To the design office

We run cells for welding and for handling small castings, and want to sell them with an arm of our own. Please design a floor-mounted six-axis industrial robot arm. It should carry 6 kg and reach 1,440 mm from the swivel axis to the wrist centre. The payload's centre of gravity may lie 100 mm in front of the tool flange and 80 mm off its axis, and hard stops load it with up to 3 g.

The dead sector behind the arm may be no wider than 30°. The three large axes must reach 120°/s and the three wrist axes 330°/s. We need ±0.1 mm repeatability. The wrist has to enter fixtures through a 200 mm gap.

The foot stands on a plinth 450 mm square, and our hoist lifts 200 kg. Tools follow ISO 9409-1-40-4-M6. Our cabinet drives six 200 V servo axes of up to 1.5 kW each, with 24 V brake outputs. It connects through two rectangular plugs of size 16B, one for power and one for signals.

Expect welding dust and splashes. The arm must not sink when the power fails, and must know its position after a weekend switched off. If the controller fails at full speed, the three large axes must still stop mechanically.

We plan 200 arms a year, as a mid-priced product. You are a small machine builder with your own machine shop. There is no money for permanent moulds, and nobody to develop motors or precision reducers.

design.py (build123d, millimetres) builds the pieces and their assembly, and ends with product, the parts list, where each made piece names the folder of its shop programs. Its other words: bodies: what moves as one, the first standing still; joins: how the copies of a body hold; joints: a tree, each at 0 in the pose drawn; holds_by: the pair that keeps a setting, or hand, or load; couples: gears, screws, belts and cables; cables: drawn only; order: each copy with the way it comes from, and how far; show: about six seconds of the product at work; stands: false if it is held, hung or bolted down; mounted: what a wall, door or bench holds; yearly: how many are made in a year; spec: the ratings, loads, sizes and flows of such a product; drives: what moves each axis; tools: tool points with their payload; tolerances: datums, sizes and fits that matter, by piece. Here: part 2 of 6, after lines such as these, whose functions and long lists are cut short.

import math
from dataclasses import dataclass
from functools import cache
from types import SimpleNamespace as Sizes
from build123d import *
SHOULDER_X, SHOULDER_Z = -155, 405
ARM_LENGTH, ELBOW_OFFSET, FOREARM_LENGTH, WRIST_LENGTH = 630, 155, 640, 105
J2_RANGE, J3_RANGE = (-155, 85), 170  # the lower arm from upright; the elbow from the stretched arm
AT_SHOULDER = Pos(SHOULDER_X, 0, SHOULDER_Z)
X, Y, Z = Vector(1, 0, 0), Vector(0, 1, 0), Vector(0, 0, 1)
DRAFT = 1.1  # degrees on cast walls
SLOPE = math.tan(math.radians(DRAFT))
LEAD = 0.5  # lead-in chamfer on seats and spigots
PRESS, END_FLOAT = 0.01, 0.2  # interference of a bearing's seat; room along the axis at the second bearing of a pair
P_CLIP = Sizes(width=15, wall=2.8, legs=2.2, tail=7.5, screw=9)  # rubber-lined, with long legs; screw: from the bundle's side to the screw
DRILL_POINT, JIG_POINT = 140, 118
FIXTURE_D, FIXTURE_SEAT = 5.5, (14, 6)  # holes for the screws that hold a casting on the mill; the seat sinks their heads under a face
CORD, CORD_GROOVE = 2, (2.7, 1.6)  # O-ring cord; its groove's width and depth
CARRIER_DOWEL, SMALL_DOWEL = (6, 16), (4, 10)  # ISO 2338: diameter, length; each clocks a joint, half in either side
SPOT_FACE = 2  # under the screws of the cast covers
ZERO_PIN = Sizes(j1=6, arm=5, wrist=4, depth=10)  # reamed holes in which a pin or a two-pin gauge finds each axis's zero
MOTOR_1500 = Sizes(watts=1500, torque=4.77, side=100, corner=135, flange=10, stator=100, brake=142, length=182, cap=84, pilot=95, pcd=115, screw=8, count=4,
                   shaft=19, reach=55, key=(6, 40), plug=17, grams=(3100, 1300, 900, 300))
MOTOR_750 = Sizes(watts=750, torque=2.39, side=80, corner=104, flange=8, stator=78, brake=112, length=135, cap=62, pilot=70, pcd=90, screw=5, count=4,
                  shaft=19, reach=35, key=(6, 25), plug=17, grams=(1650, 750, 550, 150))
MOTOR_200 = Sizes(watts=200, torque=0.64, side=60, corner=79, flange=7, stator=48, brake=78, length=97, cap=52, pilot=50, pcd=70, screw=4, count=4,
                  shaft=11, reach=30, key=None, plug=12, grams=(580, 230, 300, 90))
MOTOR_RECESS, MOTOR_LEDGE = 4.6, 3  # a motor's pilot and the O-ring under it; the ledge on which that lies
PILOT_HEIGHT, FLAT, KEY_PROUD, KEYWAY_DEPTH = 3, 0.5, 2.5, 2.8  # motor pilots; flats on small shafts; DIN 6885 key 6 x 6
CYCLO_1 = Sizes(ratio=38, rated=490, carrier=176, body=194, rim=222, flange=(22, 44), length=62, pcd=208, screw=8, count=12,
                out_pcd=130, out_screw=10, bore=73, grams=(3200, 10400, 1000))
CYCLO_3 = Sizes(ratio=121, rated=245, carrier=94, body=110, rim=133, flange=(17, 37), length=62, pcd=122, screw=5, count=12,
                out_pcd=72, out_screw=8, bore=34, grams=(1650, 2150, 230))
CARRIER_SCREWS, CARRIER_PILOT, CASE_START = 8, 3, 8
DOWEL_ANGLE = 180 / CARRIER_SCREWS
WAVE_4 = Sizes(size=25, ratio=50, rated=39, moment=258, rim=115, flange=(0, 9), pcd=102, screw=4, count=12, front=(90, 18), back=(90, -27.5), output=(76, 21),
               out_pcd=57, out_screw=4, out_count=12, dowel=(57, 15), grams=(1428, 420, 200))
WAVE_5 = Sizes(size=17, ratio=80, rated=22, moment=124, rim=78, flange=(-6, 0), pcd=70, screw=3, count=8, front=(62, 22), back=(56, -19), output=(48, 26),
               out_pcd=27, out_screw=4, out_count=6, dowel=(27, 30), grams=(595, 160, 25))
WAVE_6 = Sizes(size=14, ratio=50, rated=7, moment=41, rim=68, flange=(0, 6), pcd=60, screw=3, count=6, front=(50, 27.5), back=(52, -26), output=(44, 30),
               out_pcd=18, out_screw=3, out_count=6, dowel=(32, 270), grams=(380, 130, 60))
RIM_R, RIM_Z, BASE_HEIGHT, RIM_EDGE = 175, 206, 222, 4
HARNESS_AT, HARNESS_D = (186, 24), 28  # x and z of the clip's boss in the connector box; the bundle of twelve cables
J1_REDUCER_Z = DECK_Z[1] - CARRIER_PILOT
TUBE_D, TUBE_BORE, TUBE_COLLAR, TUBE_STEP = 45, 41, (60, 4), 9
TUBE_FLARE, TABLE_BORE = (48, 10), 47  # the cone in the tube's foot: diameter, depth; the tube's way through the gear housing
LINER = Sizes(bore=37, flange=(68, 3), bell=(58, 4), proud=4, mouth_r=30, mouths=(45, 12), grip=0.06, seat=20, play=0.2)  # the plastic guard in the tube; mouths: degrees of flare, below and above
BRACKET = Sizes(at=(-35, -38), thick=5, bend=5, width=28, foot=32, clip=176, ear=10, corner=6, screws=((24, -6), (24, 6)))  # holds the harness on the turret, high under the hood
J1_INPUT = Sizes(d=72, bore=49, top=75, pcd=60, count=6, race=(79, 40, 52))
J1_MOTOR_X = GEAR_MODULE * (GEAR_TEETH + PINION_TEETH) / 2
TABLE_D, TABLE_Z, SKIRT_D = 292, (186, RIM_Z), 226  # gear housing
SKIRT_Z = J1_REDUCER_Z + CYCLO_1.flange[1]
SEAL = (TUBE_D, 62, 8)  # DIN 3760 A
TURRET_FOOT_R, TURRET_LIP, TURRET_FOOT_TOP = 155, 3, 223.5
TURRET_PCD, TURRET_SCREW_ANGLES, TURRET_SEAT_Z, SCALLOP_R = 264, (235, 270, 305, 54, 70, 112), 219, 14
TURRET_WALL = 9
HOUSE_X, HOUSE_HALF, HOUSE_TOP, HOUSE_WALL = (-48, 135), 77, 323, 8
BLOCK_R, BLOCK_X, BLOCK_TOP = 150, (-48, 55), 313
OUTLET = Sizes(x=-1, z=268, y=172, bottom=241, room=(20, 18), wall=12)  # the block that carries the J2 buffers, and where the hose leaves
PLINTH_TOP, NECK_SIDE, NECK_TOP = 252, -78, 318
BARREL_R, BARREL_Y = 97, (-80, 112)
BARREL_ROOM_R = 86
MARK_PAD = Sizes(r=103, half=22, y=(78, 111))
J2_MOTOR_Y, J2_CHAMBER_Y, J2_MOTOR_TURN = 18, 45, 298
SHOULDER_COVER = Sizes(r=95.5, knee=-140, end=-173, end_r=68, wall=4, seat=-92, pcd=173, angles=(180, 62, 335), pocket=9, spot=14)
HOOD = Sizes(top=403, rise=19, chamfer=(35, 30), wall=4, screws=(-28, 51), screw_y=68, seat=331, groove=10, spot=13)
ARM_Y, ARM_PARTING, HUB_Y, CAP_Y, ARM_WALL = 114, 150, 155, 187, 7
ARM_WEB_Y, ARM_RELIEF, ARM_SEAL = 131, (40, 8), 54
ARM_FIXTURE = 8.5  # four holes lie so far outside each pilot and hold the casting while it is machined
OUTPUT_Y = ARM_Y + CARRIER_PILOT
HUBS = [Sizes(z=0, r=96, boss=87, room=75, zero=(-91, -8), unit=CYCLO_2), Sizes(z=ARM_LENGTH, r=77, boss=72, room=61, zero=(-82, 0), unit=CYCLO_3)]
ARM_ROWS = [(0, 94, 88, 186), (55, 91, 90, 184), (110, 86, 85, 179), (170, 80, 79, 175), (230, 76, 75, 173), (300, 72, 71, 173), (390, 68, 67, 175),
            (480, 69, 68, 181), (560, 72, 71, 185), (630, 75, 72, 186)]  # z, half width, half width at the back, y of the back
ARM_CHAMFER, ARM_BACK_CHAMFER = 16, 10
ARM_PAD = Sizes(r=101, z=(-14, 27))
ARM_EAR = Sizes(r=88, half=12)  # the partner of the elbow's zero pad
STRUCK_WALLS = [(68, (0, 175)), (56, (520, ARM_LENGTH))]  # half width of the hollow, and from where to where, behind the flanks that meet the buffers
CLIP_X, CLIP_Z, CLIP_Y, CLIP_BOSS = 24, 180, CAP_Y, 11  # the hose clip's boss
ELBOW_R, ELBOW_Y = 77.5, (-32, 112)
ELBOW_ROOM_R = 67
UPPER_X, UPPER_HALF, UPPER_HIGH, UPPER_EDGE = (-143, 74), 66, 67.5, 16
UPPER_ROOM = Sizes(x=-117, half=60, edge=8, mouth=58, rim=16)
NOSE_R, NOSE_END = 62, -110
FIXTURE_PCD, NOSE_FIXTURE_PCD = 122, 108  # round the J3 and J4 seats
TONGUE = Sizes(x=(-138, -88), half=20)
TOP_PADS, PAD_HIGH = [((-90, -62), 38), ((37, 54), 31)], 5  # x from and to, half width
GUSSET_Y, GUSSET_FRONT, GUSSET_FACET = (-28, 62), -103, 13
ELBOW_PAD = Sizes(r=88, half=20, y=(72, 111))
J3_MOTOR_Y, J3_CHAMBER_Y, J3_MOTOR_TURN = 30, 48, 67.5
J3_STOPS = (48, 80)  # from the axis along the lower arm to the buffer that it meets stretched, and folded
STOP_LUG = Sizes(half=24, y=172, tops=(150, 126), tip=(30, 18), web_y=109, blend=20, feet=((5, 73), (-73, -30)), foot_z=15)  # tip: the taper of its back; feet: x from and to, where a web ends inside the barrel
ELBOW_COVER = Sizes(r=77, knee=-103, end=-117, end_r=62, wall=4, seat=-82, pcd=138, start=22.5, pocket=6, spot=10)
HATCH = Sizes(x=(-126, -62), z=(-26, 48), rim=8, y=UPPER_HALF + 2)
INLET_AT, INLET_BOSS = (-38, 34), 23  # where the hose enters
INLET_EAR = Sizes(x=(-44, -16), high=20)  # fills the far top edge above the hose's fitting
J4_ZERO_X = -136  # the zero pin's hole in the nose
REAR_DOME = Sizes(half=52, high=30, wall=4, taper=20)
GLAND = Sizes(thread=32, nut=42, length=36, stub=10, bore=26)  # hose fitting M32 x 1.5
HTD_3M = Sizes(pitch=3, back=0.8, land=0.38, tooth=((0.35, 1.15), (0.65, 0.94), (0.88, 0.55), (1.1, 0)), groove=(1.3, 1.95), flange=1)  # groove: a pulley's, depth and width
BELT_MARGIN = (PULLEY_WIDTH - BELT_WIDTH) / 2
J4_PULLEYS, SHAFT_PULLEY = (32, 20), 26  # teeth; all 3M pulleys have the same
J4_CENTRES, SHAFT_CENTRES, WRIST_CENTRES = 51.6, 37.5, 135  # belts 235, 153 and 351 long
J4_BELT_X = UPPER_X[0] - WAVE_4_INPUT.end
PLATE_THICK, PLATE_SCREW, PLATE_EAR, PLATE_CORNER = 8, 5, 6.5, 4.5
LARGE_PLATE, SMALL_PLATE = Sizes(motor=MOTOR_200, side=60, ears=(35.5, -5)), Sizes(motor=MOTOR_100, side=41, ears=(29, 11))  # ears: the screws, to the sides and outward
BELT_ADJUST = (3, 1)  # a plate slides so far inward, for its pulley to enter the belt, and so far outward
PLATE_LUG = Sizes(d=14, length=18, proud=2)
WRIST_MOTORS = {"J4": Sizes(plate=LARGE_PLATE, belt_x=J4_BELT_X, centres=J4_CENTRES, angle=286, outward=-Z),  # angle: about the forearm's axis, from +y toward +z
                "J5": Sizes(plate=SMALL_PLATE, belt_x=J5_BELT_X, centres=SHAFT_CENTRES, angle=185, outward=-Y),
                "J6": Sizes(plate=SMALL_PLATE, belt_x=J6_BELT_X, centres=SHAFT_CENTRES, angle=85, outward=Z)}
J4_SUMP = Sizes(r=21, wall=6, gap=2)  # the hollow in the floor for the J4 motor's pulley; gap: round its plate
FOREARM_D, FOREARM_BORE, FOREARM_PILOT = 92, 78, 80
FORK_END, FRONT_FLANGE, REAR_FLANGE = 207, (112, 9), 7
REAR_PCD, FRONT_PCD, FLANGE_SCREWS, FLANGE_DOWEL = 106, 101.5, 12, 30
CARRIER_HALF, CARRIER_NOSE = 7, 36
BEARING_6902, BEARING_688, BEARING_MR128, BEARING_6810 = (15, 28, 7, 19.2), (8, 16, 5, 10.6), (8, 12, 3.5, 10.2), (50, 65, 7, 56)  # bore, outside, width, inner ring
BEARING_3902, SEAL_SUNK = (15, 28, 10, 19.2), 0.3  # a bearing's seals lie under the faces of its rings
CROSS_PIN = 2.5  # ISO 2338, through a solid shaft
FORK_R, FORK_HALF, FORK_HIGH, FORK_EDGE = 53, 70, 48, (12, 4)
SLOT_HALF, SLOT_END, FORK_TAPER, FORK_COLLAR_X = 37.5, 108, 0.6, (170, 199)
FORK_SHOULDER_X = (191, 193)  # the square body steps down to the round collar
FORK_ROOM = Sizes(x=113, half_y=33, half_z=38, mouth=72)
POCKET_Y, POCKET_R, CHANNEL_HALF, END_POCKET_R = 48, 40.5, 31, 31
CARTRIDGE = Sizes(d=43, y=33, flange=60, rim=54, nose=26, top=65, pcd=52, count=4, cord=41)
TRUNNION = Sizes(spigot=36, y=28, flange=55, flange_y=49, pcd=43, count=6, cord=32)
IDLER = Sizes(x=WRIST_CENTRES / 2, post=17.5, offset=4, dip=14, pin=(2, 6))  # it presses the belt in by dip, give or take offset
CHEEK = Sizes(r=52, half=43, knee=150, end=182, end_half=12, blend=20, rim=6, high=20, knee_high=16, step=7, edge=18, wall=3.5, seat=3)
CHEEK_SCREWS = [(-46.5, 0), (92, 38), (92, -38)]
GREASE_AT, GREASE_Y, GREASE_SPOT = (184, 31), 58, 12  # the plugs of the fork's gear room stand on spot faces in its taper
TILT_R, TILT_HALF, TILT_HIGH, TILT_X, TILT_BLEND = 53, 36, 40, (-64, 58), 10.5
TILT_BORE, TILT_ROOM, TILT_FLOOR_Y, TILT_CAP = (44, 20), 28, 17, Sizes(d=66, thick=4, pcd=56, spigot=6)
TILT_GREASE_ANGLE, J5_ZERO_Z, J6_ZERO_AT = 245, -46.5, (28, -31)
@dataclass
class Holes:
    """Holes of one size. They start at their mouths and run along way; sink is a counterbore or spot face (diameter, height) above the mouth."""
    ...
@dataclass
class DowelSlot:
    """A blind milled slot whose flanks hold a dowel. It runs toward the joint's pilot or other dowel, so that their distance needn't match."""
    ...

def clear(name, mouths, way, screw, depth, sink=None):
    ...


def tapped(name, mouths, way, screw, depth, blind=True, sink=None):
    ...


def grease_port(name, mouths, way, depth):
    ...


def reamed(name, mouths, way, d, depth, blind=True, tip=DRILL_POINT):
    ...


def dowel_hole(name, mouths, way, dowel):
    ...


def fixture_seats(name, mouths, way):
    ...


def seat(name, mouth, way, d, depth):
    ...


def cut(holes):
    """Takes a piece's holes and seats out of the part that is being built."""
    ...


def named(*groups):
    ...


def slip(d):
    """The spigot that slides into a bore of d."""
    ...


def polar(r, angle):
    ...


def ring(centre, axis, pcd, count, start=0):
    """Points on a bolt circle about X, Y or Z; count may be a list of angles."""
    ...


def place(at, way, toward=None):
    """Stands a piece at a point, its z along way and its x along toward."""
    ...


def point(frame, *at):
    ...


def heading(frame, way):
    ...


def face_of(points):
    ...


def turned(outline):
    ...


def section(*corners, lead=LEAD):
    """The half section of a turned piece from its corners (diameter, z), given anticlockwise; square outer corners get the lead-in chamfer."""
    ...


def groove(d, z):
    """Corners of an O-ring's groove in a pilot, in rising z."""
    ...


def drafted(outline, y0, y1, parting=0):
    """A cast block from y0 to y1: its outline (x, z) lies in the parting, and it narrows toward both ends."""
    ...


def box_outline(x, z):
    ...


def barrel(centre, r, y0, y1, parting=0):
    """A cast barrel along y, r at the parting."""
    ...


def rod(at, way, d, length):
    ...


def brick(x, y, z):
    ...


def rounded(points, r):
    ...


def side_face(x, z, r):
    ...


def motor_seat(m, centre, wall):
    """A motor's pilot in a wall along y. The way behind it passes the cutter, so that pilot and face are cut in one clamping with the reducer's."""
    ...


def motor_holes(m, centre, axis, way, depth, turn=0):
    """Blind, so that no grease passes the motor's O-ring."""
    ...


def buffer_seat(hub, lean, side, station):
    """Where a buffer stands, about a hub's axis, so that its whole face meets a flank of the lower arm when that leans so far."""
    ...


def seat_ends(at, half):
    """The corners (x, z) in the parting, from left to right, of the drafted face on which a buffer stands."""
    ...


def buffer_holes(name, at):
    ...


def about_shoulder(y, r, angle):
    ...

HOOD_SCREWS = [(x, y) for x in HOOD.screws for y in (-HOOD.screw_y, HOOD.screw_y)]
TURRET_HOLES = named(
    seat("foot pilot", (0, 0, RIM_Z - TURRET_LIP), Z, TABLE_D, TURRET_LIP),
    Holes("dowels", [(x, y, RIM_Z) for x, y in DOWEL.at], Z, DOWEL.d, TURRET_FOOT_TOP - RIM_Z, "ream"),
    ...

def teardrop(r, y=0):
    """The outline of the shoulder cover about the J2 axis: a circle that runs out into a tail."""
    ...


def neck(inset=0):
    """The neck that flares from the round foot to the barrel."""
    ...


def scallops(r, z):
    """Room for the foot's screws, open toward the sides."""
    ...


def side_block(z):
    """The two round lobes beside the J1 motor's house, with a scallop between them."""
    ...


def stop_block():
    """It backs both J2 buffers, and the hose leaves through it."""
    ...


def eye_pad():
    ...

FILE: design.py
@cache
def turret_outside():
    low = RIM_Z + 4
    with BuildPart() as turret:
        add(neck())
        rear = HOUSE_X[0] + 4
        add(drafted([(-260, low), (rear, low), (rear, NECK_TOP), (SHOULDER_X + 50, NECK_TOP), (SHOULDER_X + 20, 380), (-260, 380)], -170, 170), mode=Mode.INTERSECT)
        add(Solid.extrude(face_of([(-260, NECK_SIDE, 400), (-260, NECK_SIDE, PLINTH_TOP + 3), (-260, -170, PLINTH_TOP - 1), (-260, -170, 400)]), X * 300), mode=Mode.SUBTRACT)
        add(scallops(SCALLOP_R, low - 10), mode=Mode.SUBTRACT)
        add(side_block(low))
        add([stop_block(), eye_pad()])
        add(rod((0, 0, RIM_Z - TURRET_LIP), Z, 2 * TURRET_FOOT_R, 30) & drafted(box_outline((-200, 200), (150, TURRET_FOOT_TOP)), -170, 170))  # foot
        add(drafted(box_outline((HOUSE_X[0] - 1.5, HOUSE_X[1] + 1), (low, HOUSE_TOP + 10)), -HOUSE_HALF, HOUSE_HALF) & brick((-200, 200), (-200, 200), (low, HOUSE_TOP)))
        add(barrel((SHOULDER_X, SHOULDER_Z), BARREL_R, 0, BARREL_Y[1]))
        add(AT_SHOULDER * drafted(teardrop(BARREL_R), BARREL_Y[0], 0))
    return turret.part


def mark_pad(pad, r):
    """A zero mark on the front of a barrel about the y axis."""
    block = Solid.extrude(rounded([(-pad.r - 1, y, z) for y, z in box_outline(pad.y, (-pad.half, pad.half))], 4), X * (pad.r - r + 9))
    return block & drafted(box_outline((-pad.r - 0.3, 0), (-pad.half, pad.half)), pad.y[0], pad.y[1], pad.y[0])


@cache
def turret_room():
    """What the core leaves free."""
    floor = TURRET_FOOT_TOP
    with BuildPart() as room:
        add(neck(TURRET_WALL + 1))
        add(brick((-260, HOUSE_X[0] + 20), (NECK_SIDE + TURRET_WALL, 83), (floor + 1.5, 340)), mode=Mode.INTERSECT)
        add(brick((SHOULDER_X + 45, 0), (-100, 100), (NECK_TOP - TURRET_WALL - 2, 400)), mode=Mode.SUBTRACT)
        add(brick((HOUSE_X[0] - TURRET_WALL, 0), (HOUSE_HALF - HOUSE_WALL, 100), (0, 400)), mode=Mode.SUBTRACT)  # wall between the neck and the J1 motor's house
        add(rod(about_shoulder(J2_MOTOR_Y - 2, 0, 0), Y, 2 * BARREL_R - 4, 120), mode=Mode.SUBTRACT)
        add(rod((0, 0, floor), Z, 2 * (BLOCK_R - TURRET_WALL), 100) & brick((BLOCK_X[0] + TURRET_WALL, BLOCK_X[1] - TURRET_WALL), (-108, -60), (floor, BLOCK_TOP - TURRET_WALL)))
        add(Pos(OUTLET.x, 0, OUTLET.z) * brick((-OUTLET.room[0], OUTLET.room[0]), (60, OUTLET.y - OUTLET.wall), (-OUTLET.room[1], OUTLET.room[1])))
        with BuildSketch(Plane.XY.offset(RIM_Z - TURRET_LIP)):  # round the J1 motor
            with Locations((sum(HOUSE_X) / 2, 0)):
                RectangleRounded(HOUSE_X[1] - HOUSE_X[0] - 2 * HOUSE_WALL, 2 * (HOUSE_HALF - HOUSE_WALL), 10)
            with Locations(*HOOD_SCREWS):
                Circle(8, mode=Mode.SUBTRACT)
        extrude(amount=HOUSE_TOP - RIM_Z + TURRET_LIP)
        with BuildSketch(Plane.XZ.offset(-J2_MOTOR_Y)):  # round the J2 motor
            with Locations((SHOULDER_X, SHOULDER_Z)):
                Circle(BARREL_ROOM_R)
            with Locations(*[(m.X, m.Z) for m in TURRET_HOLES["cover screws"].mouths]):
                Circle(8, mode=Mode.SUBTRACT)
        extrude(amount=J2_MOTOR_Y - BARREL_Y[0])
        add(eye_pad(), mode=Mode.SUBTRACT)
        add(AT_SHOULDER * brick((15, 70), (NECK_SIDE + TURRET_WALL + 2, -TURRET_WALL), (-110, -45)))  # cable way
    return room.part


def make_turret():
    with BuildPart() as turret:
        add(turret_outside())
        add(AT_SHOULDER * mark_pad(MARK_PAD, BARREL_R))
        add(turret_room(), mode=Mode.SUBTRACT)
        cut(TURRET_HOLES)
    return turret.part


# ================================================================ Covers of the turret
def screw_slot(at, outward, along, r, length, flare=0.0):
    """A round-ended slot from a screw's seat, open outward; it widens by flare along its length."""
    def outline(radius, lift):
        frame = place(Vector(at) + along * lift, along, outward)
        return frame * Wire([Edge.make_three_point_arc((0, radius, 0), (-radius, 0, 0), (0, -radius, 0)), *Wire.make_polygon([(0, -radius, 0), (40, -radius, 0), (40, radius, 0), (0, radius, 0)], close=False).edges()])
    return Solid.make_loft([outline(r, 0), outline(r + flare, length)], ruled=True)


def hood_body(inset):
    wide, high = HOOD.chamfer
    with BuildPart() as body:
        with BuildSketch(Plane.XY.offset(HOUSE_TOP)):
            with Locations((sum(HOUSE_X) / 2, 0)):
                RectangleRounded(HOUSE_X[1] - HOUSE_X[0] - 2 * inset, 2 * (HOUSE_HALF - inset), 7 - inset)
        extrude(amount=170, taper=DRAFT)
        top = HOOD.top - 1.05 * inset
        roof = [(HOUSE_HALF + wide - inset / 2, top - 2 * high), (HOUSE_HALF - wide - inset / 2, top)]
        roof = [(roof[0][0], 100), *roof, *[(-y, z) for y, z in roof[::-1]], (-roof[0][0], 100)]
        rise = Vector(-1, 0, math.tan(math.radians(HOOD.rise)))
        add(Solid.extrude(face_of([Vector(HOUSE_X[1], y, z) - rise * 10 for y, z in roof]), rise * 220), mode=Mode.INTERSECT)
    return body.part


def hood_slots(r, seat_z, flare):
    return [screw_slot((x, y, seat_z), Y * math.copysign(1, y), Z, r, 160, flare) for x, y in HOOD_SCREWS]


@cache
def hood_outside():
    return hood_body(0).cut(*hood_slots(HOOD.groove - 2, HOOD.seat + SPOT_FACE, 160 * SLOPE))


@cache
def hood_room():
    corners = [brick((HOUSE_X[0], HOOD.screws[0]), sorted((way * (HOOD.screw_y - HOOD.groove), way * HOUSE_HALF)), (0, 500)) for way in (-1, 1)]
    return hood_body(HOOD.wall).cut(*corners, *hood_slots(HOOD.groove - 2 + HOOD.wall, HOUSE_TOP - 1, 160 * SLOPE))


HOOD_HOLES = named(clear("screws", [(x, y, HOOD.seat) for x, y in HOOD_SCREWS], -Z, 5, HOOD.seat - HOUSE_TOP, (HOOD.spot, SPOT_FACE)))


def make_j1_hood():
    with BuildPart() as hood:
        add(hood_outside())
        add(hood_room(), mode=Mode.SUBTRACT)
        cut(HOOD_HOLES)
    return hood.part


def cover_body(cover, outline, mouth, inset):
    """A motor cover along -y: a drafted wall, a chamfer and a flat end."""
    knee_r = cover.r - SLOPE * (mouth - cover.knee)
    rows = [(cover.r - inset, mouth), (knee_r - inset, cover.knee + 0.4 * inset), (cover.end_r - 0.4 * inset, cover.end + inset)]
    return Solid.make_loft([outline(r, y).outer_wire() for r, y in rows], ruled=True)


def cover_slots(cover, holes, r, y):
    length = y - cover.end + 2
    return [screw_slot((m.X, y, m.Z), Vector(m.X, 0, m.Z).normalized(), -Y, r, length, length * SLOPE) for m in holes["screws"].mouths]


def disc(r, y):
    return Face(Wire.make_circle(r, Plane.XZ.offset(-y)))


SHOULDER_COVER_HOLES = named(clear("screws", ring((0, SHOULDER_COVER.seat, 0), Y, SHOULDER_COVER.pcd, SHOULDER_COVER.angles), Y, 6, BARREL_Y[0] - SHOULDER_COVER.seat,
                                   (SHOULDER_COVER.spot, SPOT_FACE)))
ELBOW_COVER_HOLES = named(clear("screws", ring((0, ELBOW_COVER.seat, 0), Y, ELBOW_COVER.pcd, 4, ELBOW_COVER.start), Y, 5, ELBOW_Y[0] - ELBOW_COVER.seat, (ELBOW_COVER.spot, SPOT_FACE)))


@cache
def shoulder_cover_shell():
    c, holes = SHOULDER_COVER, SHOULDER_COVER_HOLES
    return (cover_body(c, teardrop, BARREL_Y[0], 0).cut(*cover_slots(c, holes, c.pocket, c.seat - SPOT_FACE)),
            cover_body(c, teardrop, BARREL_Y[0], c.wall).cut(*cover_slots(c, holes, c.pocket + c.wall, BARREL_Y[0] + 1)))


@cache
def elbow_cover_shell():
    c, holes = ELBOW_COVER, ELBOW_COVER_HOLES
    return (cover_body(c, disc, ELBOW_Y[0], 0).cut(*cover_slots(c, holes, c.pocket, c.seat - SPOT_FACE)),
            cover_body(c, disc, ELBOW_Y[0], c.wall).cut(*cover_slots(c, holes, c.pocket + c.wall - 1, ELBOW_Y[0] + 1)))


def make_shoulder_cover():
    outside, room = shoulder_cover_shell()
    with BuildPart() as cover:
        add(outside)
        add(room, mode=Mode.SUBTRACT)
        cut(SHOULDER_COVER_HOLES)
    return cover.part


def make_elbow_cover():
    outside, room = elbow_cover_shell()
    with BuildPart() as cover:
        add(outside)
        add(room, mode=Mode.SUBTRACT)
        cut(ELBOW_COVER_HOLES)
    return cover.part


# ================================================================ Lower arm
def cap_pcd(hub):
    return hub.boss + hub.room - 1


ARM_HOLES = named(*[group for joint, hub in zip(("J2", "J3"), HUBS) for group in (
    seat(f"{joint} pilot", (0, ARM_Y, hub.z), Y, hub.unit.carrier, CARRIER_PILOT),
    seat(f"{joint} seal recess", (0, OUTPUT_Y, hub.z), Y, ARM_SEAL, CORD_GROOVE[1]),
    clear(f"{joint} carrier screws", ring((0, ARM_WEB_Y, hub.z), Y, hub.unit.out_pcd, CARRIER_SCREWS), -Y, hub.unit.out_screw, ARM_WEB_Y - OUTPUT_Y, (20, 3)),
    fixture_seats(f"{joint} fixture seats", ring((0, ARM_Y, hub.z), Y, hub.unit.carrier + 2 * ARM_FIXTURE, 4, 45), Y),
    Holes(f"{joint} fixture holes", ring((0, ARM_Y, hub.z), Y, hub.unit.carrier + 2 * ARM_FIXTURE, 4, 45), Y, FIXTURE_D, ARM_WEB_Y + 1.5 - ARM_Y),
    DowelSlot(f"{joint} dowel slot", *ring((0, OUTPUT_Y, hub.z), Y, hub.unit.out_pcd, 1, DOWEL_ANGLE), Y, Vector(0, OUTPUT_Y, hub.z), CARRIER_DOWEL),
    reamed(f"{joint} zero pin", [(hub.zero[0], ARM_Y, hub.z + hub.zero[1])], Y, ZERO_PIN.arm, HUB_Y - ARM_Y, False),
    grease_port(f"{joint} grease plug", [(0, ARM_WEB_Y + 1.5, hub.z)], -Y, ARM_WEB_Y + 1.5 - ARM_Y - ARM_RELIEF[1]),
    tapped(f"{joint} cap screws", ring((0, CAP_Y, hub.z), Y, cap_pcd(hub), 4, 45), -Y, 5, 9))],
    tapped("clip screw", [(CLIP_X, CLIP_Y, CLIP_Z)], -Y, 6, 10))


def beam(inset=0):
    wires = []
    for z, half, back_half, back in ARM_ROWS:
        inner, outer, keep = ARM_Y + 1 + inset, back - inset, 0.42 * inset
        right = [(half - ARM_CHAMFER - keep, inner), (half - inset, ARM_Y + 1 + ARM_CHAMFER + keep), (half - inset + 0.5, ARM_PARTING),
                 (back_half - inset, back - ARM_BACK_CHAMFER - keep), (back_half - ARM_BACK_CHAMFER - keep, outer)]
        wires.append(Wire.make_polygon([(x, y, z) for x, y in right + [(-x, y) for x, y in right[::-1]]]))
    return Solid.make_loft(wires)


@cache
def arm_outside():
    with BuildPart() as arm:
        add(beam())
        for hub in HUBS:
            add(barrel((0, hub.z), hub.r, ARM_Y, HUB_Y, ARM_PARTING))
            add(barrel((0, hub.z), hub.boss, ARM_PARTING, CAP_Y, ARM_PARTING))
        add(drafted(box_outline((-ARM_PAD.r, -HUBS[0].r + 12), ARM_PAD.z), ARM_Y + 1.5, ARM_PARTING, ARM_PARTING))  # zero mark
        add(drafted(box_outline((-ARM_EAR.r, -HUBS[1].r + 12), (ARM_LENGTH - ARM_EAR.half, ARM_LENGTH + ARM_EAR.half)), ARM_Y + 1.5, ARM_PARTING, ARM_PARTING))
        add(barrel((CLIP_X, CLIP_Z), CLIP_BOSS, ARM_PARTING, CLIP_Y, ARM_PARTING))
    return arm.part


@cache
def arm_room():
    """What the core leaves free."""
    with BuildPart() as room:
        add(beam(ARM_WALL))
        for hub in HUBS:
            add(rod((0, ARM_Y, hub.z), Y, 2 * hub.boss - 3, 90), mode=Mode.SUBTRACT)
        add([brick(sorted((way * half, way * 100)), (ARM_Y, CAP_Y), z) for half, z in STRUCK_WALLS for way in (1, -1)], mode=Mode.SUBTRACT)
        add(brick((-40, 40), (ARM_WEB_Y + 4, 164), (0, HUBS[0].boss + 4)))
        add(brick((-35, 35), (ARM_WEB_Y + 4, 170), (ARM_LENGTH - HUBS[1].boss - 4, ARM_LENGTH)))
        for hub in HUBS:
            add(place((0, 0, hub.z), Y) * turned([(0, ARM_WEB_Y + 1.5), (hub.room - 2, ARM_WEB_Y + 1.5), (hub.room, ARM_WEB_Y + 3.5), (hub.room, CAP_Y), (0, CAP_Y)]))
    return room.part


def arm_reliefs(past=0):
    """Grease rooms in front of the input pinions."""
    d, depth = ARM_RELIEF
    return [place((0, ARM_Y, hub.z), Y) * turned([(0, -past), (d / 2 + 0.3 * past, -past), (d / 2 - 0.3 * depth, depth), (0, depth)]) for hub in HUBS]


def make_lower_arm():
    with BuildPart() as arm:
        add(arm_outside())
        add(arm_room(), mode=Mode.SUBTRACT)
        add(arm_reliefs(), mode=Mode.SUBTRACT)
        cut(ARM_HOLES)
    return arm.part


# ================================================================ Elbow housing
def on_roll(x, y=0, z=0):
    return Vector(x, y, ELBOW_OFFSET + z)


def wrist_motor_place(w):
    """A wrist motor's face, z toward the wrist and y outward. Its shaft reaches through the belt's whole width."""
    return place(on_roll(w.belt_x + BELT_MARGIN + w.plate.motor.reach, *polar(w.centres, w.angle)), -X, X.cross(w.outward))


def plate_ears(plate):
    return [(way * plate.ears[0], plate.ears[1]) for way in (-1, 1)]


J3_CASE_Y = OUTPUT_Y - CYCLO_3.flange[1]
NOSE_PLUG_X = UPPER_X[0] + FIXTURE_SEAT[1] + 1.5
REAR_SCREWS = [(y, z) for y in (-62, 62) for z in (-45, 0, 45)]
HATCH_SCREWS = [(x, z) for x in (HATCH.x[0] + 5, HATCH.x[1] - 5) for z in (HATCH.z[0] + 5, HATCH.z[1] - 5)]
AT_J3_BUFFERS = [buffer_seat(HUBS[1], lean, side, station) for lean, side, station in zip((-90, J3_RANGE - 90), (1, -1), J3_STOPS)]

ELBOW_HOLES = named(
    seat("reducer recess", (0, ELBOW_Y[1], 0), -Y, CYCLO_3.rim + 4, ELBOW_Y[1] - J3_CASE_Y),
    seat("reducer pilot", (0, J3_CASE_Y, 0), -Y, CYCLO_3.body, J3_CASE_Y - J3_CHAMBER_Y),
    tapped("case screws", ring((0, J3_CASE_Y, 0), Y, CYCLO_3.pcd, CYCLO_3.count), -Y, CYCLO_3.screw, 12),
    Holes("fixture holes", ring((0, J3_CASE_Y, 0), Y, FIXTURE_PCD, 4, 75), -Y, FIXTURE_D, J3_CASE_Y - J3_MOTOR_Y),  # outside the reducer's O-ring
    *[buffer_holes(f"{end} buffer screw", at) for end, at in zip(("stretched", "folded"), AT_J3_BUFFERS)],
    reamed("J3 zero pin", [(HUBS[1].zero[0], ELBOW_Y[1], HUBS[1].zero[1])], -Y, ZERO_PIN.arm, ZERO_PIN.depth),
    reamed("J4 zero pin", [on_roll(J4_ZERO_X, UPPER_HALF)], -Y, ZERO_PIN.wrist, ZERO_PIN.depth / 2, tip=JIG_POINT),
    tapped("hatch screws", [on_roll(x, HATCH.y, z) for x, z in HATCH_SCREWS], -Y, 4, 11),
    Holes("hose fitting", [on_roll(INLET_AT[0], HATCH.y, INLET_AT[1])], -Y, GLAND.thread, HATCH.y - UPPER_ROOM.half, "tap", pitch=1.5),
    *motor_seat(MOTOR_750, (0, J3_MOTOR_Y, 0), J3_CHAMBER_Y - J3_MOTOR_Y),
    motor_holes(MOTOR_750, (0, J3_MOTOR_Y, 0), Y, Y, 11, J3_MOTOR_TURN),
    grease_port("grease plug", ring((0, J3_MOTOR_Y, 0), Y, 96, 1, J3_MOTOR_TURN + 180), Y, J3_CHAMBER_Y - J3_MOTOR_Y),
    tapped("cover screws", ring((0, ELBOW_Y[0], 0), Y, ELBOW_COVER.pcd, 4, ELBOW_COVER.start), Y, 5, 12),
    seat("J4 pilot", on_roll(UPPER_X[0]), X, WAVE_4.back[0], UPPER_ROOM.x - UPPER_X[0]),
    tapped("J4 screws", ring(on_roll(UPPER_X[0]), X, WAVE_4.pcd, WAVE_4.count), X, WAVE_4.screw, 13),
    fixture_seats("nose fixture seats", ring(on_roll(UPPER_X[0]), X, NOSE_FIXTURE_PCD, 4, 15), X),
    grease_port("nose plugs", ring(on_roll(NOSE_PLUG_X), X, NOSE_FIXTURE_PCD, 4, 15), X, UPPER_ROOM.x - NOSE_PLUG_X),
    *[tapped(f"{joint} plate screws", [point(wrist_motor_place(w), *ear, PLATE_THICK) for ear in plate_ears(w.plate)], -X, PLATE_SCREW, PLATE_LUG.length, False) for joint, w in WRIST_MOTORS.items()],
    tapped("rear screws", [on_roll(UPPER_X[1], y, z) for y, z in REAR_SCREWS], -X, 4, 10),
    tapped("pad threads", [on_roll(x, y, UPPER_HIGH + PAD_HIGH) for x in (-83, -69) for y in (-22, 22)], -Z, 6, 7))


def upper_section(x, half, high, edge, slope=0.0):
    """A section of the upper housing, with rounded edges; top and bottom fall away from the parting by slope."""
    right, ridge = [(half, slope * half - high), (half, high - slope * half)], [(0, high)] * bool(slope)
    face = face_of([on_roll(x, y, z) for y, z in right + ridge + [(-y, -z) for y, z in right + ridge]])
    return face.fillet_2d(edge, [v for v in face.vertices() if abs(v.Y) > 1])


def nose(inset):
    spread = math.hypot(UPPER_HALF - UPPER_EDGE, UPPER_HIGH - UPPER_EDGE) + UPPER_EDGE
    return place(on_roll(0), X) * turned([(0, UPPER_X[0]), (NOSE_R - inset, UPPER_X[0]), (spread - inset, NOSE_END), (spread + 5, NOSE_END + 10), (spread + 5, 100), (0, 100)])


def gusset_outline(inset):
    top = ELBOW_OFFSET - UPPER_HIGH + 14
    return [(GUSSET_FRONT + inset, top), (inset + 1.5 - ELBOW_R, -8), (UPPER_X[1] - 1 - inset / 2, -8), (UPPER_X[1] - 1 - inset / 2, top)]


def top_pads(stock):
    top = ELBOW_OFFSET + UPPER_HIGH
    return [drafted(box_outline(x, (top - 10, top + PAD_HIGH + stock)), -half, half) for x, half in TOP_PADS]


def hatch_face(grown):
    return Pos(on_roll(0)) * side_face((HATCH.x[0] - grown, HATCH.x[1] + grown), (HATCH.z[0] - grown, HATCH.z[1] + grown), 6)


def hatch_pad(stock=0):
    """The seats of the hatch and of the hose's fitting, and the bridge between them."""
    x, z, half = INLET_AT[0], ELBOW_OFFSET + INLET_AT[1], HATCH.z[1] - INLET_AT[1]
    bridge = box_outline((HATCH.x[1] - HATCH.rim, x), (z - half, z + half))
    return [drafted(face, 0, HATCH.y + stock) for face in (hatch_face(1.5), bridge)] + [barrel((x, z), INLET_BOSS + 1, 0, HATCH.y + stock)]


def stop_lugs():
    """A lug behind each J3 buffer. Its seat blends into a web of its own width, which ties it to the barrel."""
    lug = STOP_LUG
    for at, top, foot in zip(AT_J3_BUFFERS, lug.tops, lug.feet):
        (left, right), way = seat_ends(at, lug.half), math.copysign(1, heading(at, Y).Y)
        block = drafted([(foot[0], lug.foot_z), (foot[1], lug.foot_z), (right[0], top), (left[0], top), left], 0, lug.y)
        arm_way = rounded([(-100, way * y, z) for y, z in box_outline((lug.web_y - ARM_PARTING, 100), (0, 200))], lug.blend)
        tip = face_of([(left[0] - 1, y, z) for y, z in ((lug.y - lug.tip[0], top), (lug.y, top), (lug.y, top - lug.tip[1]))])
        yield block - at * Solid.extrude(arm_way, X * 200) - Solid.extrude(tip, X * 100)


def plate_lugs(stock=0):
    """Round seats for the motor plates, each on a web to the nearest wall."""
    lug, front = PLATE_LUG, PLATE_THICK + PLATE_LUG.length
    for w in WRIST_MOTORS.values():
        at = wrist_motor_place(w)
        wall = UPPER_ROOM.half + 1 - (at.position - on_roll(0)).dot(w.outward)
        for x, y in plate_ears(w.plate):
            yield at * rod((x, y, front), -Z, lug.d, lug.length + stock)
            yield at * brick((x - lug.d / 2 - 1, x + lug.d / 2 + 1), (y, wall), (PLATE_THICK + lug.proud, front))
    corner = ELBOW_HOLES["J4 plate screws"].mouths[1]  # this one lies by the far wall too
    yield brick((corner.X - lug.length, corner.X - lug.proud), (corner.Y, UPPER_HALF), (ELBOW_OFFSET - UPPER_HIGH, corner.Z + lug.d / 2 + 1))


def j4_motor_room():
    """The J4 motor hangs into the gusset, and its pulley into a hollow of the floor."""
    at, half, gap = wrist_motor_place(WRIST_MOTORS["J4"]), LARGE_PLATE.side / 2 + J4_SUMP.gap, J4_SUMP.gap
    outline = rounded([(x, y, PLATE_THICK + gap) for x, y in box_outline((-half, half), (-half, half + BELT_ADJUST[1]))], PLATE_CORNER + gap)
    return [at * Solid.extrude(outline, -Z * (PLATE_THICK + MOTOR_200.length + 20)), at * rod((0, 0, 0), Z, 2 * J4_SUMP.r, MOTOR_200.reach + BELT_MARGIN + gap)]


def belly():
    """The wall under that hollow."""
    centre, reach = wrist_motor_place(WRIST_MOTORS["J4"]).position, J4_SUMP.r + J4_SUMP.wall + 1
    front, low, top = J4_BELT_X - J4_SUMP.gap - J4_SUMP.wall, centre.Z - reach, ELBOW_OFFSET - UPPER_ROOM.half
    return drafted([(front - 12, top), (front, low), (GUSSET_FRONT + 15, low), (GUSSET_FRONT + 15, top)], centre.Y - reach + 4, GUSSET_Y[1] - 2)


@cache
def elbow_outside():
    top = ELBOW_OFFSET + UPPER_HIGH
    with BuildPart() as elbow:
        add(drafted(gusset_outline(0), *GUSSET_Y))
        (x0, z0), (x1, z1) = gusset_outline(0)[:2]
        add(Solid.make_loft([Wire.make_polygon([(x - 5, GUSSET_Y[0] - 5, z), (x + size + 5, GUSSET_Y[0] - 5, z), (x - 5, GUSSET_Y[0] + size + 5, z)])
                             for x, z, size in ((x1, z1, -2), (x0, z0, GUSSET_FACET + 5))], ruled=True), mode=Mode.SUBTRACT)
        add(Solid.extrude(upper_section(UPPER_X[0] - 5, UPPER_HALF, UPPER_HIGH, UPPER_EDGE, SLOPE), X * (UPPER_X[1] - UPPER_X[0] + 5)) & nose(0))
        add(barrel((0, 0), ELBOW_R, *ELBOW_Y))
        add(drafted(box_outline(TONGUE.x, (top - 20, top + 1)), -TONGUE.half, TONGUE.half))
        add([pad & brick((-200, 200), (-50, 50), (0, top + PAD_HIGH)) for pad in top_pads(2)])
        add(hatch_pad())
        add(drafted(side_face(INLET_EAR.x, (top - INLET_EAR.high, top - 0.2), 3), 0, HATCH.y - 1))
        add([belly(), *stop_lugs()])
    return elbow.part


@cache
def elbow_room():
    """What the core leaves free."""
    with BuildPart() as room:
        add(Solid.extrude(face_of([(x, GUSSET_Y[0] + 8, z) for x, z in gusset_outline(16)]), Y * (GUSSET_Y[1] - GUSSET_Y[0] - 22)))
        add(rod((0, J3_MOTOR_Y - 2, 0), Y, 2 * ELBOW_R - 2, 90), mode=Mode.SUBTRACT)
        u = UPPER_ROOM
        add(Solid.extrude(upper_section(u.x, u.half, u.half, u.edge), X * (UPPER_X[1] - u.x)) & nose(7))
        add([Pos(on_roll(0)) * brick((UPPER_X[1] - u.rim, UPPER_X[1]), sorted((way * u.mouth, way * UPPER_HALF)), (-u.half, u.half)) for way in (1, -1)], mode=Mode.SUBTRACT)
        with BuildSketch(Plane.XZ.offset(-J3_MOTOR_Y)):  # round the J3 motor
            Circle(ELBOW_ROOM_R)
        extrude(amount=J3_MOTOR_Y - ELBOW_Y[0])
        for m in ELBOW_HOLES["cover screws"].mouths:
            add(rod(m, Y, 13, 20), mode=Mode.SUBTRACT)
        add(j4_motor_room())
        add(Solid.extrude(Pos(0, HATCH.y, 0) * hatch_face(-HATCH.rim), -Y * 15))
        add(list(plate_lugs()), mode=Mode.SUBTRACT)
    return room.part


def make_elbow_housing():
    with BuildPart() as elbow:
        add(elbow_outside())
        add(mark_pad(ELBOW_PAD, ELBOW_R))
        add(elbow_room(), mode=Mode.SUBTRACT)
        cut(ELBOW_HOLES)
    return elbow.part


REAR_COVER_THICK = 4
REAR_COVER_HOLES = named(clear("screws", [(y, z, REAR_COVER_THICK) for y, z in REAR_SCREWS], -Z, 4, REAR_COVER_THICK))


def rear_dome(inset):
    half = REAR_DOME.half - inset
    return Solid.extrude_taper(rounded([(x, y, 0) for x, y in box_outline((-half, half), (-half, half))], 20 - inset), Z * (REAR_DOME.high - inset), REAR_DOME.taper)


def rear_outline():
    return RectangleRounded(2 * UPPER_HALF, 2 * UPPER_HIGH - 2, UPPER_EDGE)


@cache
def rear_cover_outside():
    outline = rear_outline()
    with BuildPart() as cover:
        extrude(outline, amount=REAR_COVER_THICK, taper=3)
        add(rear_dome(0))
    return cover.part


def make_rear_cover():
    outside = rear_cover_outside()
    with BuildPart() as cover:
        add(outside)
        add(rear_dome(REAR_DOME.wall), mode=Mode.SUBTRACT)
        cut(REAR_COVER_HOLES)
    return cover.part


# ================================================================ Wrist fork
def pitch_radius(teeth, belt=HTD_3M):
    return teeth * belt.pitch / (2 * math.pi)


def idler_at():
    return IDLER.x, pitch_radius(SHAFT_PULLEY) - IDLER.dip + HTD_3M.back + BEARING_3902[1] / 2


TRUNNION_BEARING_Y = TRUNNION.flange_y - BEARING_6810[2]
TRUNNION_SHOULDER_Y = TRUNNION_BEARING_Y - END_FLOAT  # the tilt bearing lies captive between this shoulder and the trunnion's flange
FORK_HOLES = named(
    seat("carrier seat", (FORK_END, 0, 0), -X, FOREARM_PILOT, CARRIER_HALF),
    tapped("flange screws", ring((FORK_END, 0, 0), X, FRONT_PCD, FLANGE_SCREWS, 15), -X, 4, 9),
    seat("J5 pilot", (0, POCKET_Y, 0), -Y, WAVE_5.front[0], POCKET_Y - SLOT_HALF),
    tapped("J5 screws", ring((0, POCKET_Y, 0), Y, WAVE_5.pcd, WAVE_5.count), -Y, WAVE_5.screw, 7),
    seat("trunnion bearing", (0, -POCKET_Y, 0), Y, BEARING_6810[1] - PRESS, POCKET_Y - TRUNNION_SHOULDER_Y),
    seat("trunnion way", (0, -TRUNNION_SHOULDER_Y, 0), Y, WAVE_5.front[0], TRUNNION_SHOULDER_Y - SLOT_HALF),
    dowel_hole("flange dowel", ring((FORK_END, 0, 0), X, FRONT_PCD, 1, FLANGE_DOWEL), -X, SMALL_DOWEL),
    reamed("zero pin", [(0, FORK_HALF, J5_ZERO_Z)], -Y, ZERO_PIN.wrist, FORK_HALF - SLOT_HALF, False),
    *[group for side, way in (("far", 1), ("near", -1)) for group in (
        seat(f"{side} cartridge", (WRIST_CENTRES, way * POCKET_Y, 0), -Y * way, CARTRIDGE.d, POCKET_Y - FORK_ROOM.half_y),
        tapped(f"{side} grease plug", [(GREASE_AT[0], way * GREASE_Y, -way * GREASE_AT[1])], -Y * way, 6, GREASE_Y - FORK_ROOM.half_y + 3, False, (GREASE_SPOT, FORK_HALF - GREASE_Y)),
        tapped(f"{side} cartridge screws", ring((WRIST_CENTRES, way * POCKET_Y, 0), Y, CARTRIDGE.pcd, CARTRIDGE.count, 45), -Y * way, 3, 8),
        tapped(f"{side} idler screw", [(idler_at()[0] + IDLER.offset, way * POCKET_Y, idler_at()[1])], -Y * way, 4, POCKET_Y - SLOT_HALF, False),
        tapped(f"{side} cover screws", [(x, way * FORK_HALF, z) for x, z in CHEEK_SCREWS], -Y * way, 4, 9))])


def belt_pocket():
    """The outline (x, z) of the pocket in each cheek."""
    with BuildSketch() as pocket:
        Circle(POCKET_R)
        with Locations((WRIST_CENTRES / 2, 0)):
            Rectangle(WRIST_CENTRES, 2 * CHANNEL_HALF)
        with Locations((WRIST_CENTRES, 0)):
            Circle(END_POCKET_R)
    return pocket.sketch


@cache
def fork_outside():
    wide, drop = FORK_EDGE
    with BuildPart() as fork:
        with BuildSketch(Plane.YZ):
            right = [(FORK_HALF - wide, -FORK_HIGH), (FORK_HALF, drop - FORK_HIGH), (FORK_HALF, FORK_HIGH - drop), (FORK_HALF - wide, FORK_HIGH)]
            Polygon(*right, *[(-y, -z) for y, z in right], align=None)
        extrude(amount=FORK_END)
        rim = FRONT_FLANGE[0] / 2
        shoulder = [(rim + FORK_TAPER * (FORK_END - FORK_SHOULDER_X[0]), FORK_SHOULDER_X[0]), (rim - 1, FORK_SHOULDER_X[1])]
        add(place((0, 0, 0), X) * turned([(0, -1), (rim + 50, -1), (rim + 50, FORK_END - 50 / FORK_TAPER), *shoulder, (rim - 1, FORK_END), (0, FORK_END)]), mode=Mode.INTERSECT)
        add(place((0, 0, 0), X) * turned([(0, FORK_COLLAR_X[0]), (FORK_HIGH - 3, FORK_COLLAR_X[0]), (rim, FORK_COLLAR_X[1]), (rim - 0.2, FORK_END), (0, FORK_END)]))
        add(rod((0, -FORK_HALF, 0), Y, 2 * FORK_R, 2 * FORK_HALF))
        for way in (1, -1):  # the slot for the tilt housing
            slot = rounded([(x, y, 0) for x, y in box_outline((-100, SLOT_END), (-SLOT_HALF, SLOT_HALF))], 6)
            add(Solid.extrude_taper(slot if way > 0 else -slot, Z * way * 60, -DRAFT), mode=Mode.SUBTRACT)
    return fork.part


@cache
def fork_room():
    """What the core leaves free."""
    room = FORK_ROOM
    chamber = Solid.extrude(rounded([(room.x, y, z) for y, z in box_outline((-room.half_y, room.half_y), (-room.half_z, room.half_z))], 10), X * (FORK_COLLAR_X[1] - 5 - room.x))
    return chamber.fuse(rod((FORK_COLLAR_X[1] - 6, 0, 0), X, room.mouth, FORK_END - FORK_COLLAR_X[1] + 6))


def make_wrist_fork():
    with BuildPart() as fork:
        add(fork_outside())
        add(fork_room(), mode=Mode.SUBTRACT)
        for way in (1, -1):
            extrude(Plane.XZ.offset(-way * FORK_HALF) * belt_pocket(), amount=FORK_HALF - POCKET_Y, dir=-Y * way, mode=Mode.SUBTRACT)
        cut(FORK_HOLES)
    return fork.part


def cheek_outline(inset, z):
    c = CHEEK
    r, half, end = c.r - inset, c.half - inset, c.end - inset
    neck_x, knee, end_half = math.sqrt(r * r - half * half), c.knee - 0.4 * inset, c.end_half - 0.4 * inset
    flank = [(neck_x, -half, z), (knee, -half, z), (end, -end_half, z), (end, end_half, z), (knee, half, z), (neck_x, half, z)]
    face = Face(Wire([Edge.make_three_point_arc(flank[-1], (-r, 0, z), flank[0]), *Wire.make_polygon(flank, close=False).edges()]))
    return face.fillet_2d(c.blend + inset, [v for v in face.vertices() if abs(v.X - neck_x) < 0.01]).outer_wire()


def cheek_body(rim_rows, inset):
    """A rim through rows (inset, z), and on it a dome with a rounded edge and a roof that falls toward the forearm."""
    c = CHEEK
    roof = [(-60, -1), (c.end + 1, -1), (c.end + 1, c.rim - 1.5 - inset), (c.knee - 6, c.knee_high - inset), (30, c.high - inset), (-60, c.high - inset)]
    step, foot = rim_rows[-1]
    rise = c.high + 0.5 - inset - foot
    dome = [(step + c.edge * (1 - math.cos(a)), foot + rise * math.sin(a) / math.sin(math.radians(80))) for a in map(math.radians, (0, 30, 55, 80))]
    dome[1] = (dome[1][0] + 0.5, dome[1][1])
    body = Solid.make_loft([cheek_outline(*row) for row in rim_rows], ruled=True).fuse(Solid.make_loft([cheek_outline(*row) for row in dome]))
    return body & Solid.extrude(face_of([(x, -60, z) for x, z in roof]), Y * 120)


CHEEK_HOLES = named(clear("screws", [(x, y, CHEEK.seat) for x, y in CHEEK_SCREWS], -Z, 4, CHEEK.seat, (8, 12)))


@cache
def cheek_shell():
    c = CHEEK
    return cheek_body([(0, 0), (0.3, c.rim - 1), (c.step, c.rim + 2)], 0), cheek_body([(c.step + 4, 0), (c.step + 4.3, c.rim)], c.wall)


def make_cheek_cover():
    outside, room = cheek_shell()
    with BuildPart() as cover:
        add(outside)
        add(room, mode=Mode.SUBTRACT)
        cut(CHEEK_HOLES)
    return cover.part


# ================================================================ Tilt housing
J5_OUTPUT_Y, J5_ROOM_Y = POCKET_Y - WAVE_5.output[1], POCKET_Y - WAVE_5.front[1] - 1
TILT_HOLES = named(
    seat("J6 pilot", (TILT_X[0], 0, 0), X, WAVE_6.back[0], 1 - WAVE_6.back[1]),
    seat("front bore", (TILT_X[0] + 1 - WAVE_6.back[1], 0, 0), X, TILT_ROOM, WAVE_6.back[1] - TILT_X[0] - 1),
    seat("gear room", (TILT_X[1] - TILT_BORE[1], 0, 0), -X, TILT_ROOM, TILT_X[1] - TILT_BORE[1]),
    seat("rear bore", (TILT_X[1], 0, 0), -X, *TILT_BORE),
    seat("trunnion pilot", (0, -TILT_HALF, 0), Y, TRUNNION.spigot, TILT_HALF + TILT_FLOOR_Y),
    seat("J5 room", (0, TILT_HALF, 0), -Y, WAVE_5.front[0] + 2, TILT_HALF - J5_ROOM_Y),
    seat("J5 pilot", (0, J5_ROOM_Y, 0), -Y, WAVE_5.output[0], J5_ROOM_Y - J5_OUTPUT_Y),
    reamed("J5 dowel", ring((0, J5_OUTPUT_Y, 0), Y, WAVE_5.dowel[0], WAVE_5.dowel[1:]), -Y, SMALL_DOWEL[0], J5_OUTPUT_Y - TILT_FLOOR_Y, False),
    reamed("J5 zero pin", [(0, TILT_HALF, J5_ZERO_Z)], -Y, ZERO_PIN.wrist, ZERO_PIN.depth),
    reamed("J6 zero pin", [(TILT_X[0], *J6_ZERO_AT)], X, ZERO_PIN.wrist, ZERO_PIN.depth),
    tapped("grease plug", ring((0, 0, 0), Y, 2 * TILT_R, 1, TILT_GREASE_ANGLE), -ring((0, 0, 0), Y, 2, 1, TILT_GREASE_ANGLE)[0], 6, TILT_R - TRUNNION.spigot / 2 + 2, False),
    tapped("J6 screws", ring((TILT_X[0], 0, 0), X, WAVE_6.pcd, WAVE_6.count, 30), X, WAVE_6.screw, 8),
    tapped("cap screws", ring((TILT_X[1], 0, 0), X, TILT_CAP.pcd, 4, 45), -X, 3, 8),
    tapped("trunnion screws", ring((0, -TILT_HALF, 0), Y, TRUNNION.pcd, TRUNNION.count), Y, 3, 7.5),
    clear("J5 screws", ring((0, TILT_FLOOR_Y, 0), Y, WAVE_5.out_pcd, WAVE_5.out_count), Y, WAVE_5.out_screw, J5_OUTPUT_Y - TILT_FLOOR_Y))


def tilt_outline():
    with BuildSketch() as outline:
        Circle(TILT_R)
        with Locations((sum(TILT_X) / 2, 0)):
            Rectangle(TILT_X[1] - TILT_X[0], 2 * TILT_HIGH)
        fillet([v for v in outline.vertices() if abs(math.hypot(v.X, v.Y) - TILT_R) < 0.01], TILT_BLEND)  # the cutter's radius
        fillet([v for v in outline.vertices() if abs(v.X - TILT_X[1]) < 0.01], 4)
    return outline.sketch


def make_tilt_housing():
    with BuildPart() as housing:
        extrude(Plane.XZ * tilt_outline(), amount=TILT_HALF, both=True)
        cut(TILT_HOLES)
    return housing.part


# ================================================================ Turned pieces: half sections (diameter, z) and holes
def revolved(half_section, holes=None, flats=(), grooves=()):
    """A turned piece with its holes, with flats (shaft diameter, z from, z to) toward +x, and with grooves for O-rings and circlips."""
    with BuildPart() as piece:
        with BuildSketch(Plane.XZ):
            Polygon(*half_section, align=None)
        revolve(axis=Axis.Z)
        for d, z0, z1 in flats:
            add(brick((d / 2 - FLAT, d), (-d, d), (z0, z1)), mode=Mode.SUBTRACT)
        for corners in grooves:
            add(turned([(d / 2, z) for d, z in corners]), mode=Mode.SUBTRACT)
        cut(holes or {})
    return piece.part


def cross_hole(d, z):
    """For a pin through a solid shaft, or through a hub, of this diameter."""
    return reamed("cross pin", [(0, d / 2, z)], -Y, CROSS_PIN, d, False)


def circlip_groove(clip, z, way):
    """Corners of a circlip's groove, which begins at the bearing's face z and runs this way."""
    (z0, z1), rim = sorted((z, z + way * clip.width)), 2 * clip.d - clip.groove
    return [(rim, z0), (clip.groove, z0), (clip.groove, z1), (rim, z1)]


def on_axis(z):
    return Vector(0, 0, z)


TUBE_LENGTH = RIM_Z + 2 - J1_REDUCER_Z
FLARE_END = TUBE_FLARE[1] - TUBE_COLLAR[1]
CABLE_TUBE = section((TUBE_FLARE[0], -TUBE_COLLAR[1]), (TUBE_COLLAR[0], -TUBE_COLLAR[1]), (TUBE_COLLAR[0], -END_FLOAT), (slip(J1_INPUT.bore), -END_FLOAT), (slip(J1_INPUT.bore), TUBE_STEP),
                     (TUBE_D, TUBE_STEP), (TUBE_D, TUBE_LENGTH), (TUBE_BORE, TUBE_LENGTH), (TUBE_BORE, FLARE_END), lead=1)


TUBE_GROOVE = groove(slip(J1_INPUT.bore), TUBE_STEP / 2)


def make_cable_tube():  # its O-ring seals the bore of the reducer's carrier
    return revolved(CABLE_TUBE, grooves=[TUBE_GROOVE])


LINER_FLANGE_Z = (-TUBE_COLLAR[1] - LINER.flange[1], -TUBE_COLLAR[1])
LINER_ENDS = (LINER_FLANGE_Z[0] - LINER.bell[1], TUBE_LENGTH + LINER.proud)


def liner_mouth(z, inward, angle):
    """The lip and the throat (diameter, z) of a rounded mouth."""
    across, along = polar(LINER.mouth_r, angle)
    return (LINER.bore + 2 * (LINER.mouth_r - across), z), (LINER.bore, z + inward * along)


def liner_section():
    """From the lower throat round the outside to the upper one."""
    (foot, top), (under, over) = LINER_ENDS, LINER_FLANGE_Z
    flange, tight, free, cone_end = LINER.flange[0] - LINER.play, TUBE_BORE + LINER.grip, TUBE_BORE - LINER.play, FLARE_END - LEAD
    return section(*liner_mouth(foot, 1, LINER.mouths[0])[::-1], (LINER.bell[0], foot), (LINER.bell[0], under), (flange, under), (flange, over), (TUBE_FLARE[0] - LINER.play, over),
                   (tight, cone_end), (tight, cone_end + LINER.seat), (free, cone_end + LINER.seat + 1), (free, top), *liner_mouth(top, -1, LINER.mouths[1]))


def make_tube_liner():  # pressed in from below; its bell mouth keeps the harness off the steel tube and the deck's edge, and the tube's collar shuts its flange in
    corners = liner_section()
    with BuildPart() as liner:
        with BuildSketch(Plane.XZ):
            with BuildLine():
                RadiusArc(*corners[:2], -LINER.mouth_r)
                Polyline(*corners[1:-1])
                RadiusArc(*corners[-2:], -LINER.mouth_r)
                Line(corners[-1], corners[0])
            make_face()
        revolve(axis=Axis.Z)
    return liner.part


AT_BRACKET = Pos(*BRACKET.at, TABLE_Z[1])
BRACKET_HOLES = named(clear("screws", [(x, y, BRACKET.thick) for x, y in BRACKET.screws], -Z, 5, BRACKET.thick),
                      tapped("clip screw", [(BRACKET.thick, HARNESS_D / 2 + P_CLIP.screw, BRACKET.clip)], -X, 6, BRACKET.thick, False))


def bracket_outline(start):
    """The strap with its ear for the clip's screw; x runs up the strap."""
    half, low, top, tip = BRACKET.width / 2, BRACKET.clip - BRACKET.ear, BRACKET.clip + BRACKET.ear, BRACKET_HOLES["clip screw"].mouths[0].Y + BRACKET.ear
    with BuildSketch() as outline:
        Polygon((start, -half), (top, -half), (top, tip), (low, tip), (low, half), (start, half), align=None)
        fillet(outline.vertices(), BRACKET.corner)
    return outline.sketch


def make_harness_bracket():
    foot, thick, top = BRACKET.foot, BRACKET.thick, BRACKET.clip + BRACKET.ear
    front = place((foot, 0, 0), -X, Z) * bracket_outline(-foot)
    with BuildPart() as bracket:
        with BuildSketch(Plane.XZ) as side:
            Polygon((0, 0), (foot, 0), (foot, thick), (thick, thick), (thick, top), (0, top), align=None)
            fillet(side.vertices().sort_by_distance((thick, thick))[0], BRACKET.bend)
            fillet(side.vertices().sort_by_distance((0, 0))[0], BRACKET.bend + thick)
        extrude(amount=2 * BRACKET.width, both=True)
        extrude(front, amount=foot, mode=Mode.INTERSECT)
        fillet(bracket.edges().filter_by(Axis.Z).group_by(Axis.X)[-1], BRACKET.corner)
        cut(BRACKET_HOLES)
    return bracket.part


TABLE_THICK, SKIRT_DEPTH = TABLE_Z[1] - TABLE_Z[0], TABLE_Z[1] - SKIRT_Z
GEAR_HOUSING = section((CYCLO_1.body, -SKIRT_DEPTH), (SKIRT_D, -SKIRT_DEPTH), (SKIRT_D, -TABLE_THICK), (slip(TABLE_D), -TABLE_THICK), (slip(TABLE_D), 0), (TABLE_BORE, 0),
                       (TABLE_BORE, SEAL[2] - TABLE_THICK), (SEAL[1], SEAL[2] - TABLE_THICK), (SEAL[1], -TABLE_THICK), (CYCLO_1.body, -TABLE_THICK), lead=1)

REDUCER_PILOT_AT, MOTOR_PILOT_AT = (0, CYCLO_1.body / 2, -SKIRT_DEPTH / 2), (J1_MOTOR_X, MOTOR_1500.pilot / 2, -MOTOR_RECESS / 2)  # where its pilots are gauged
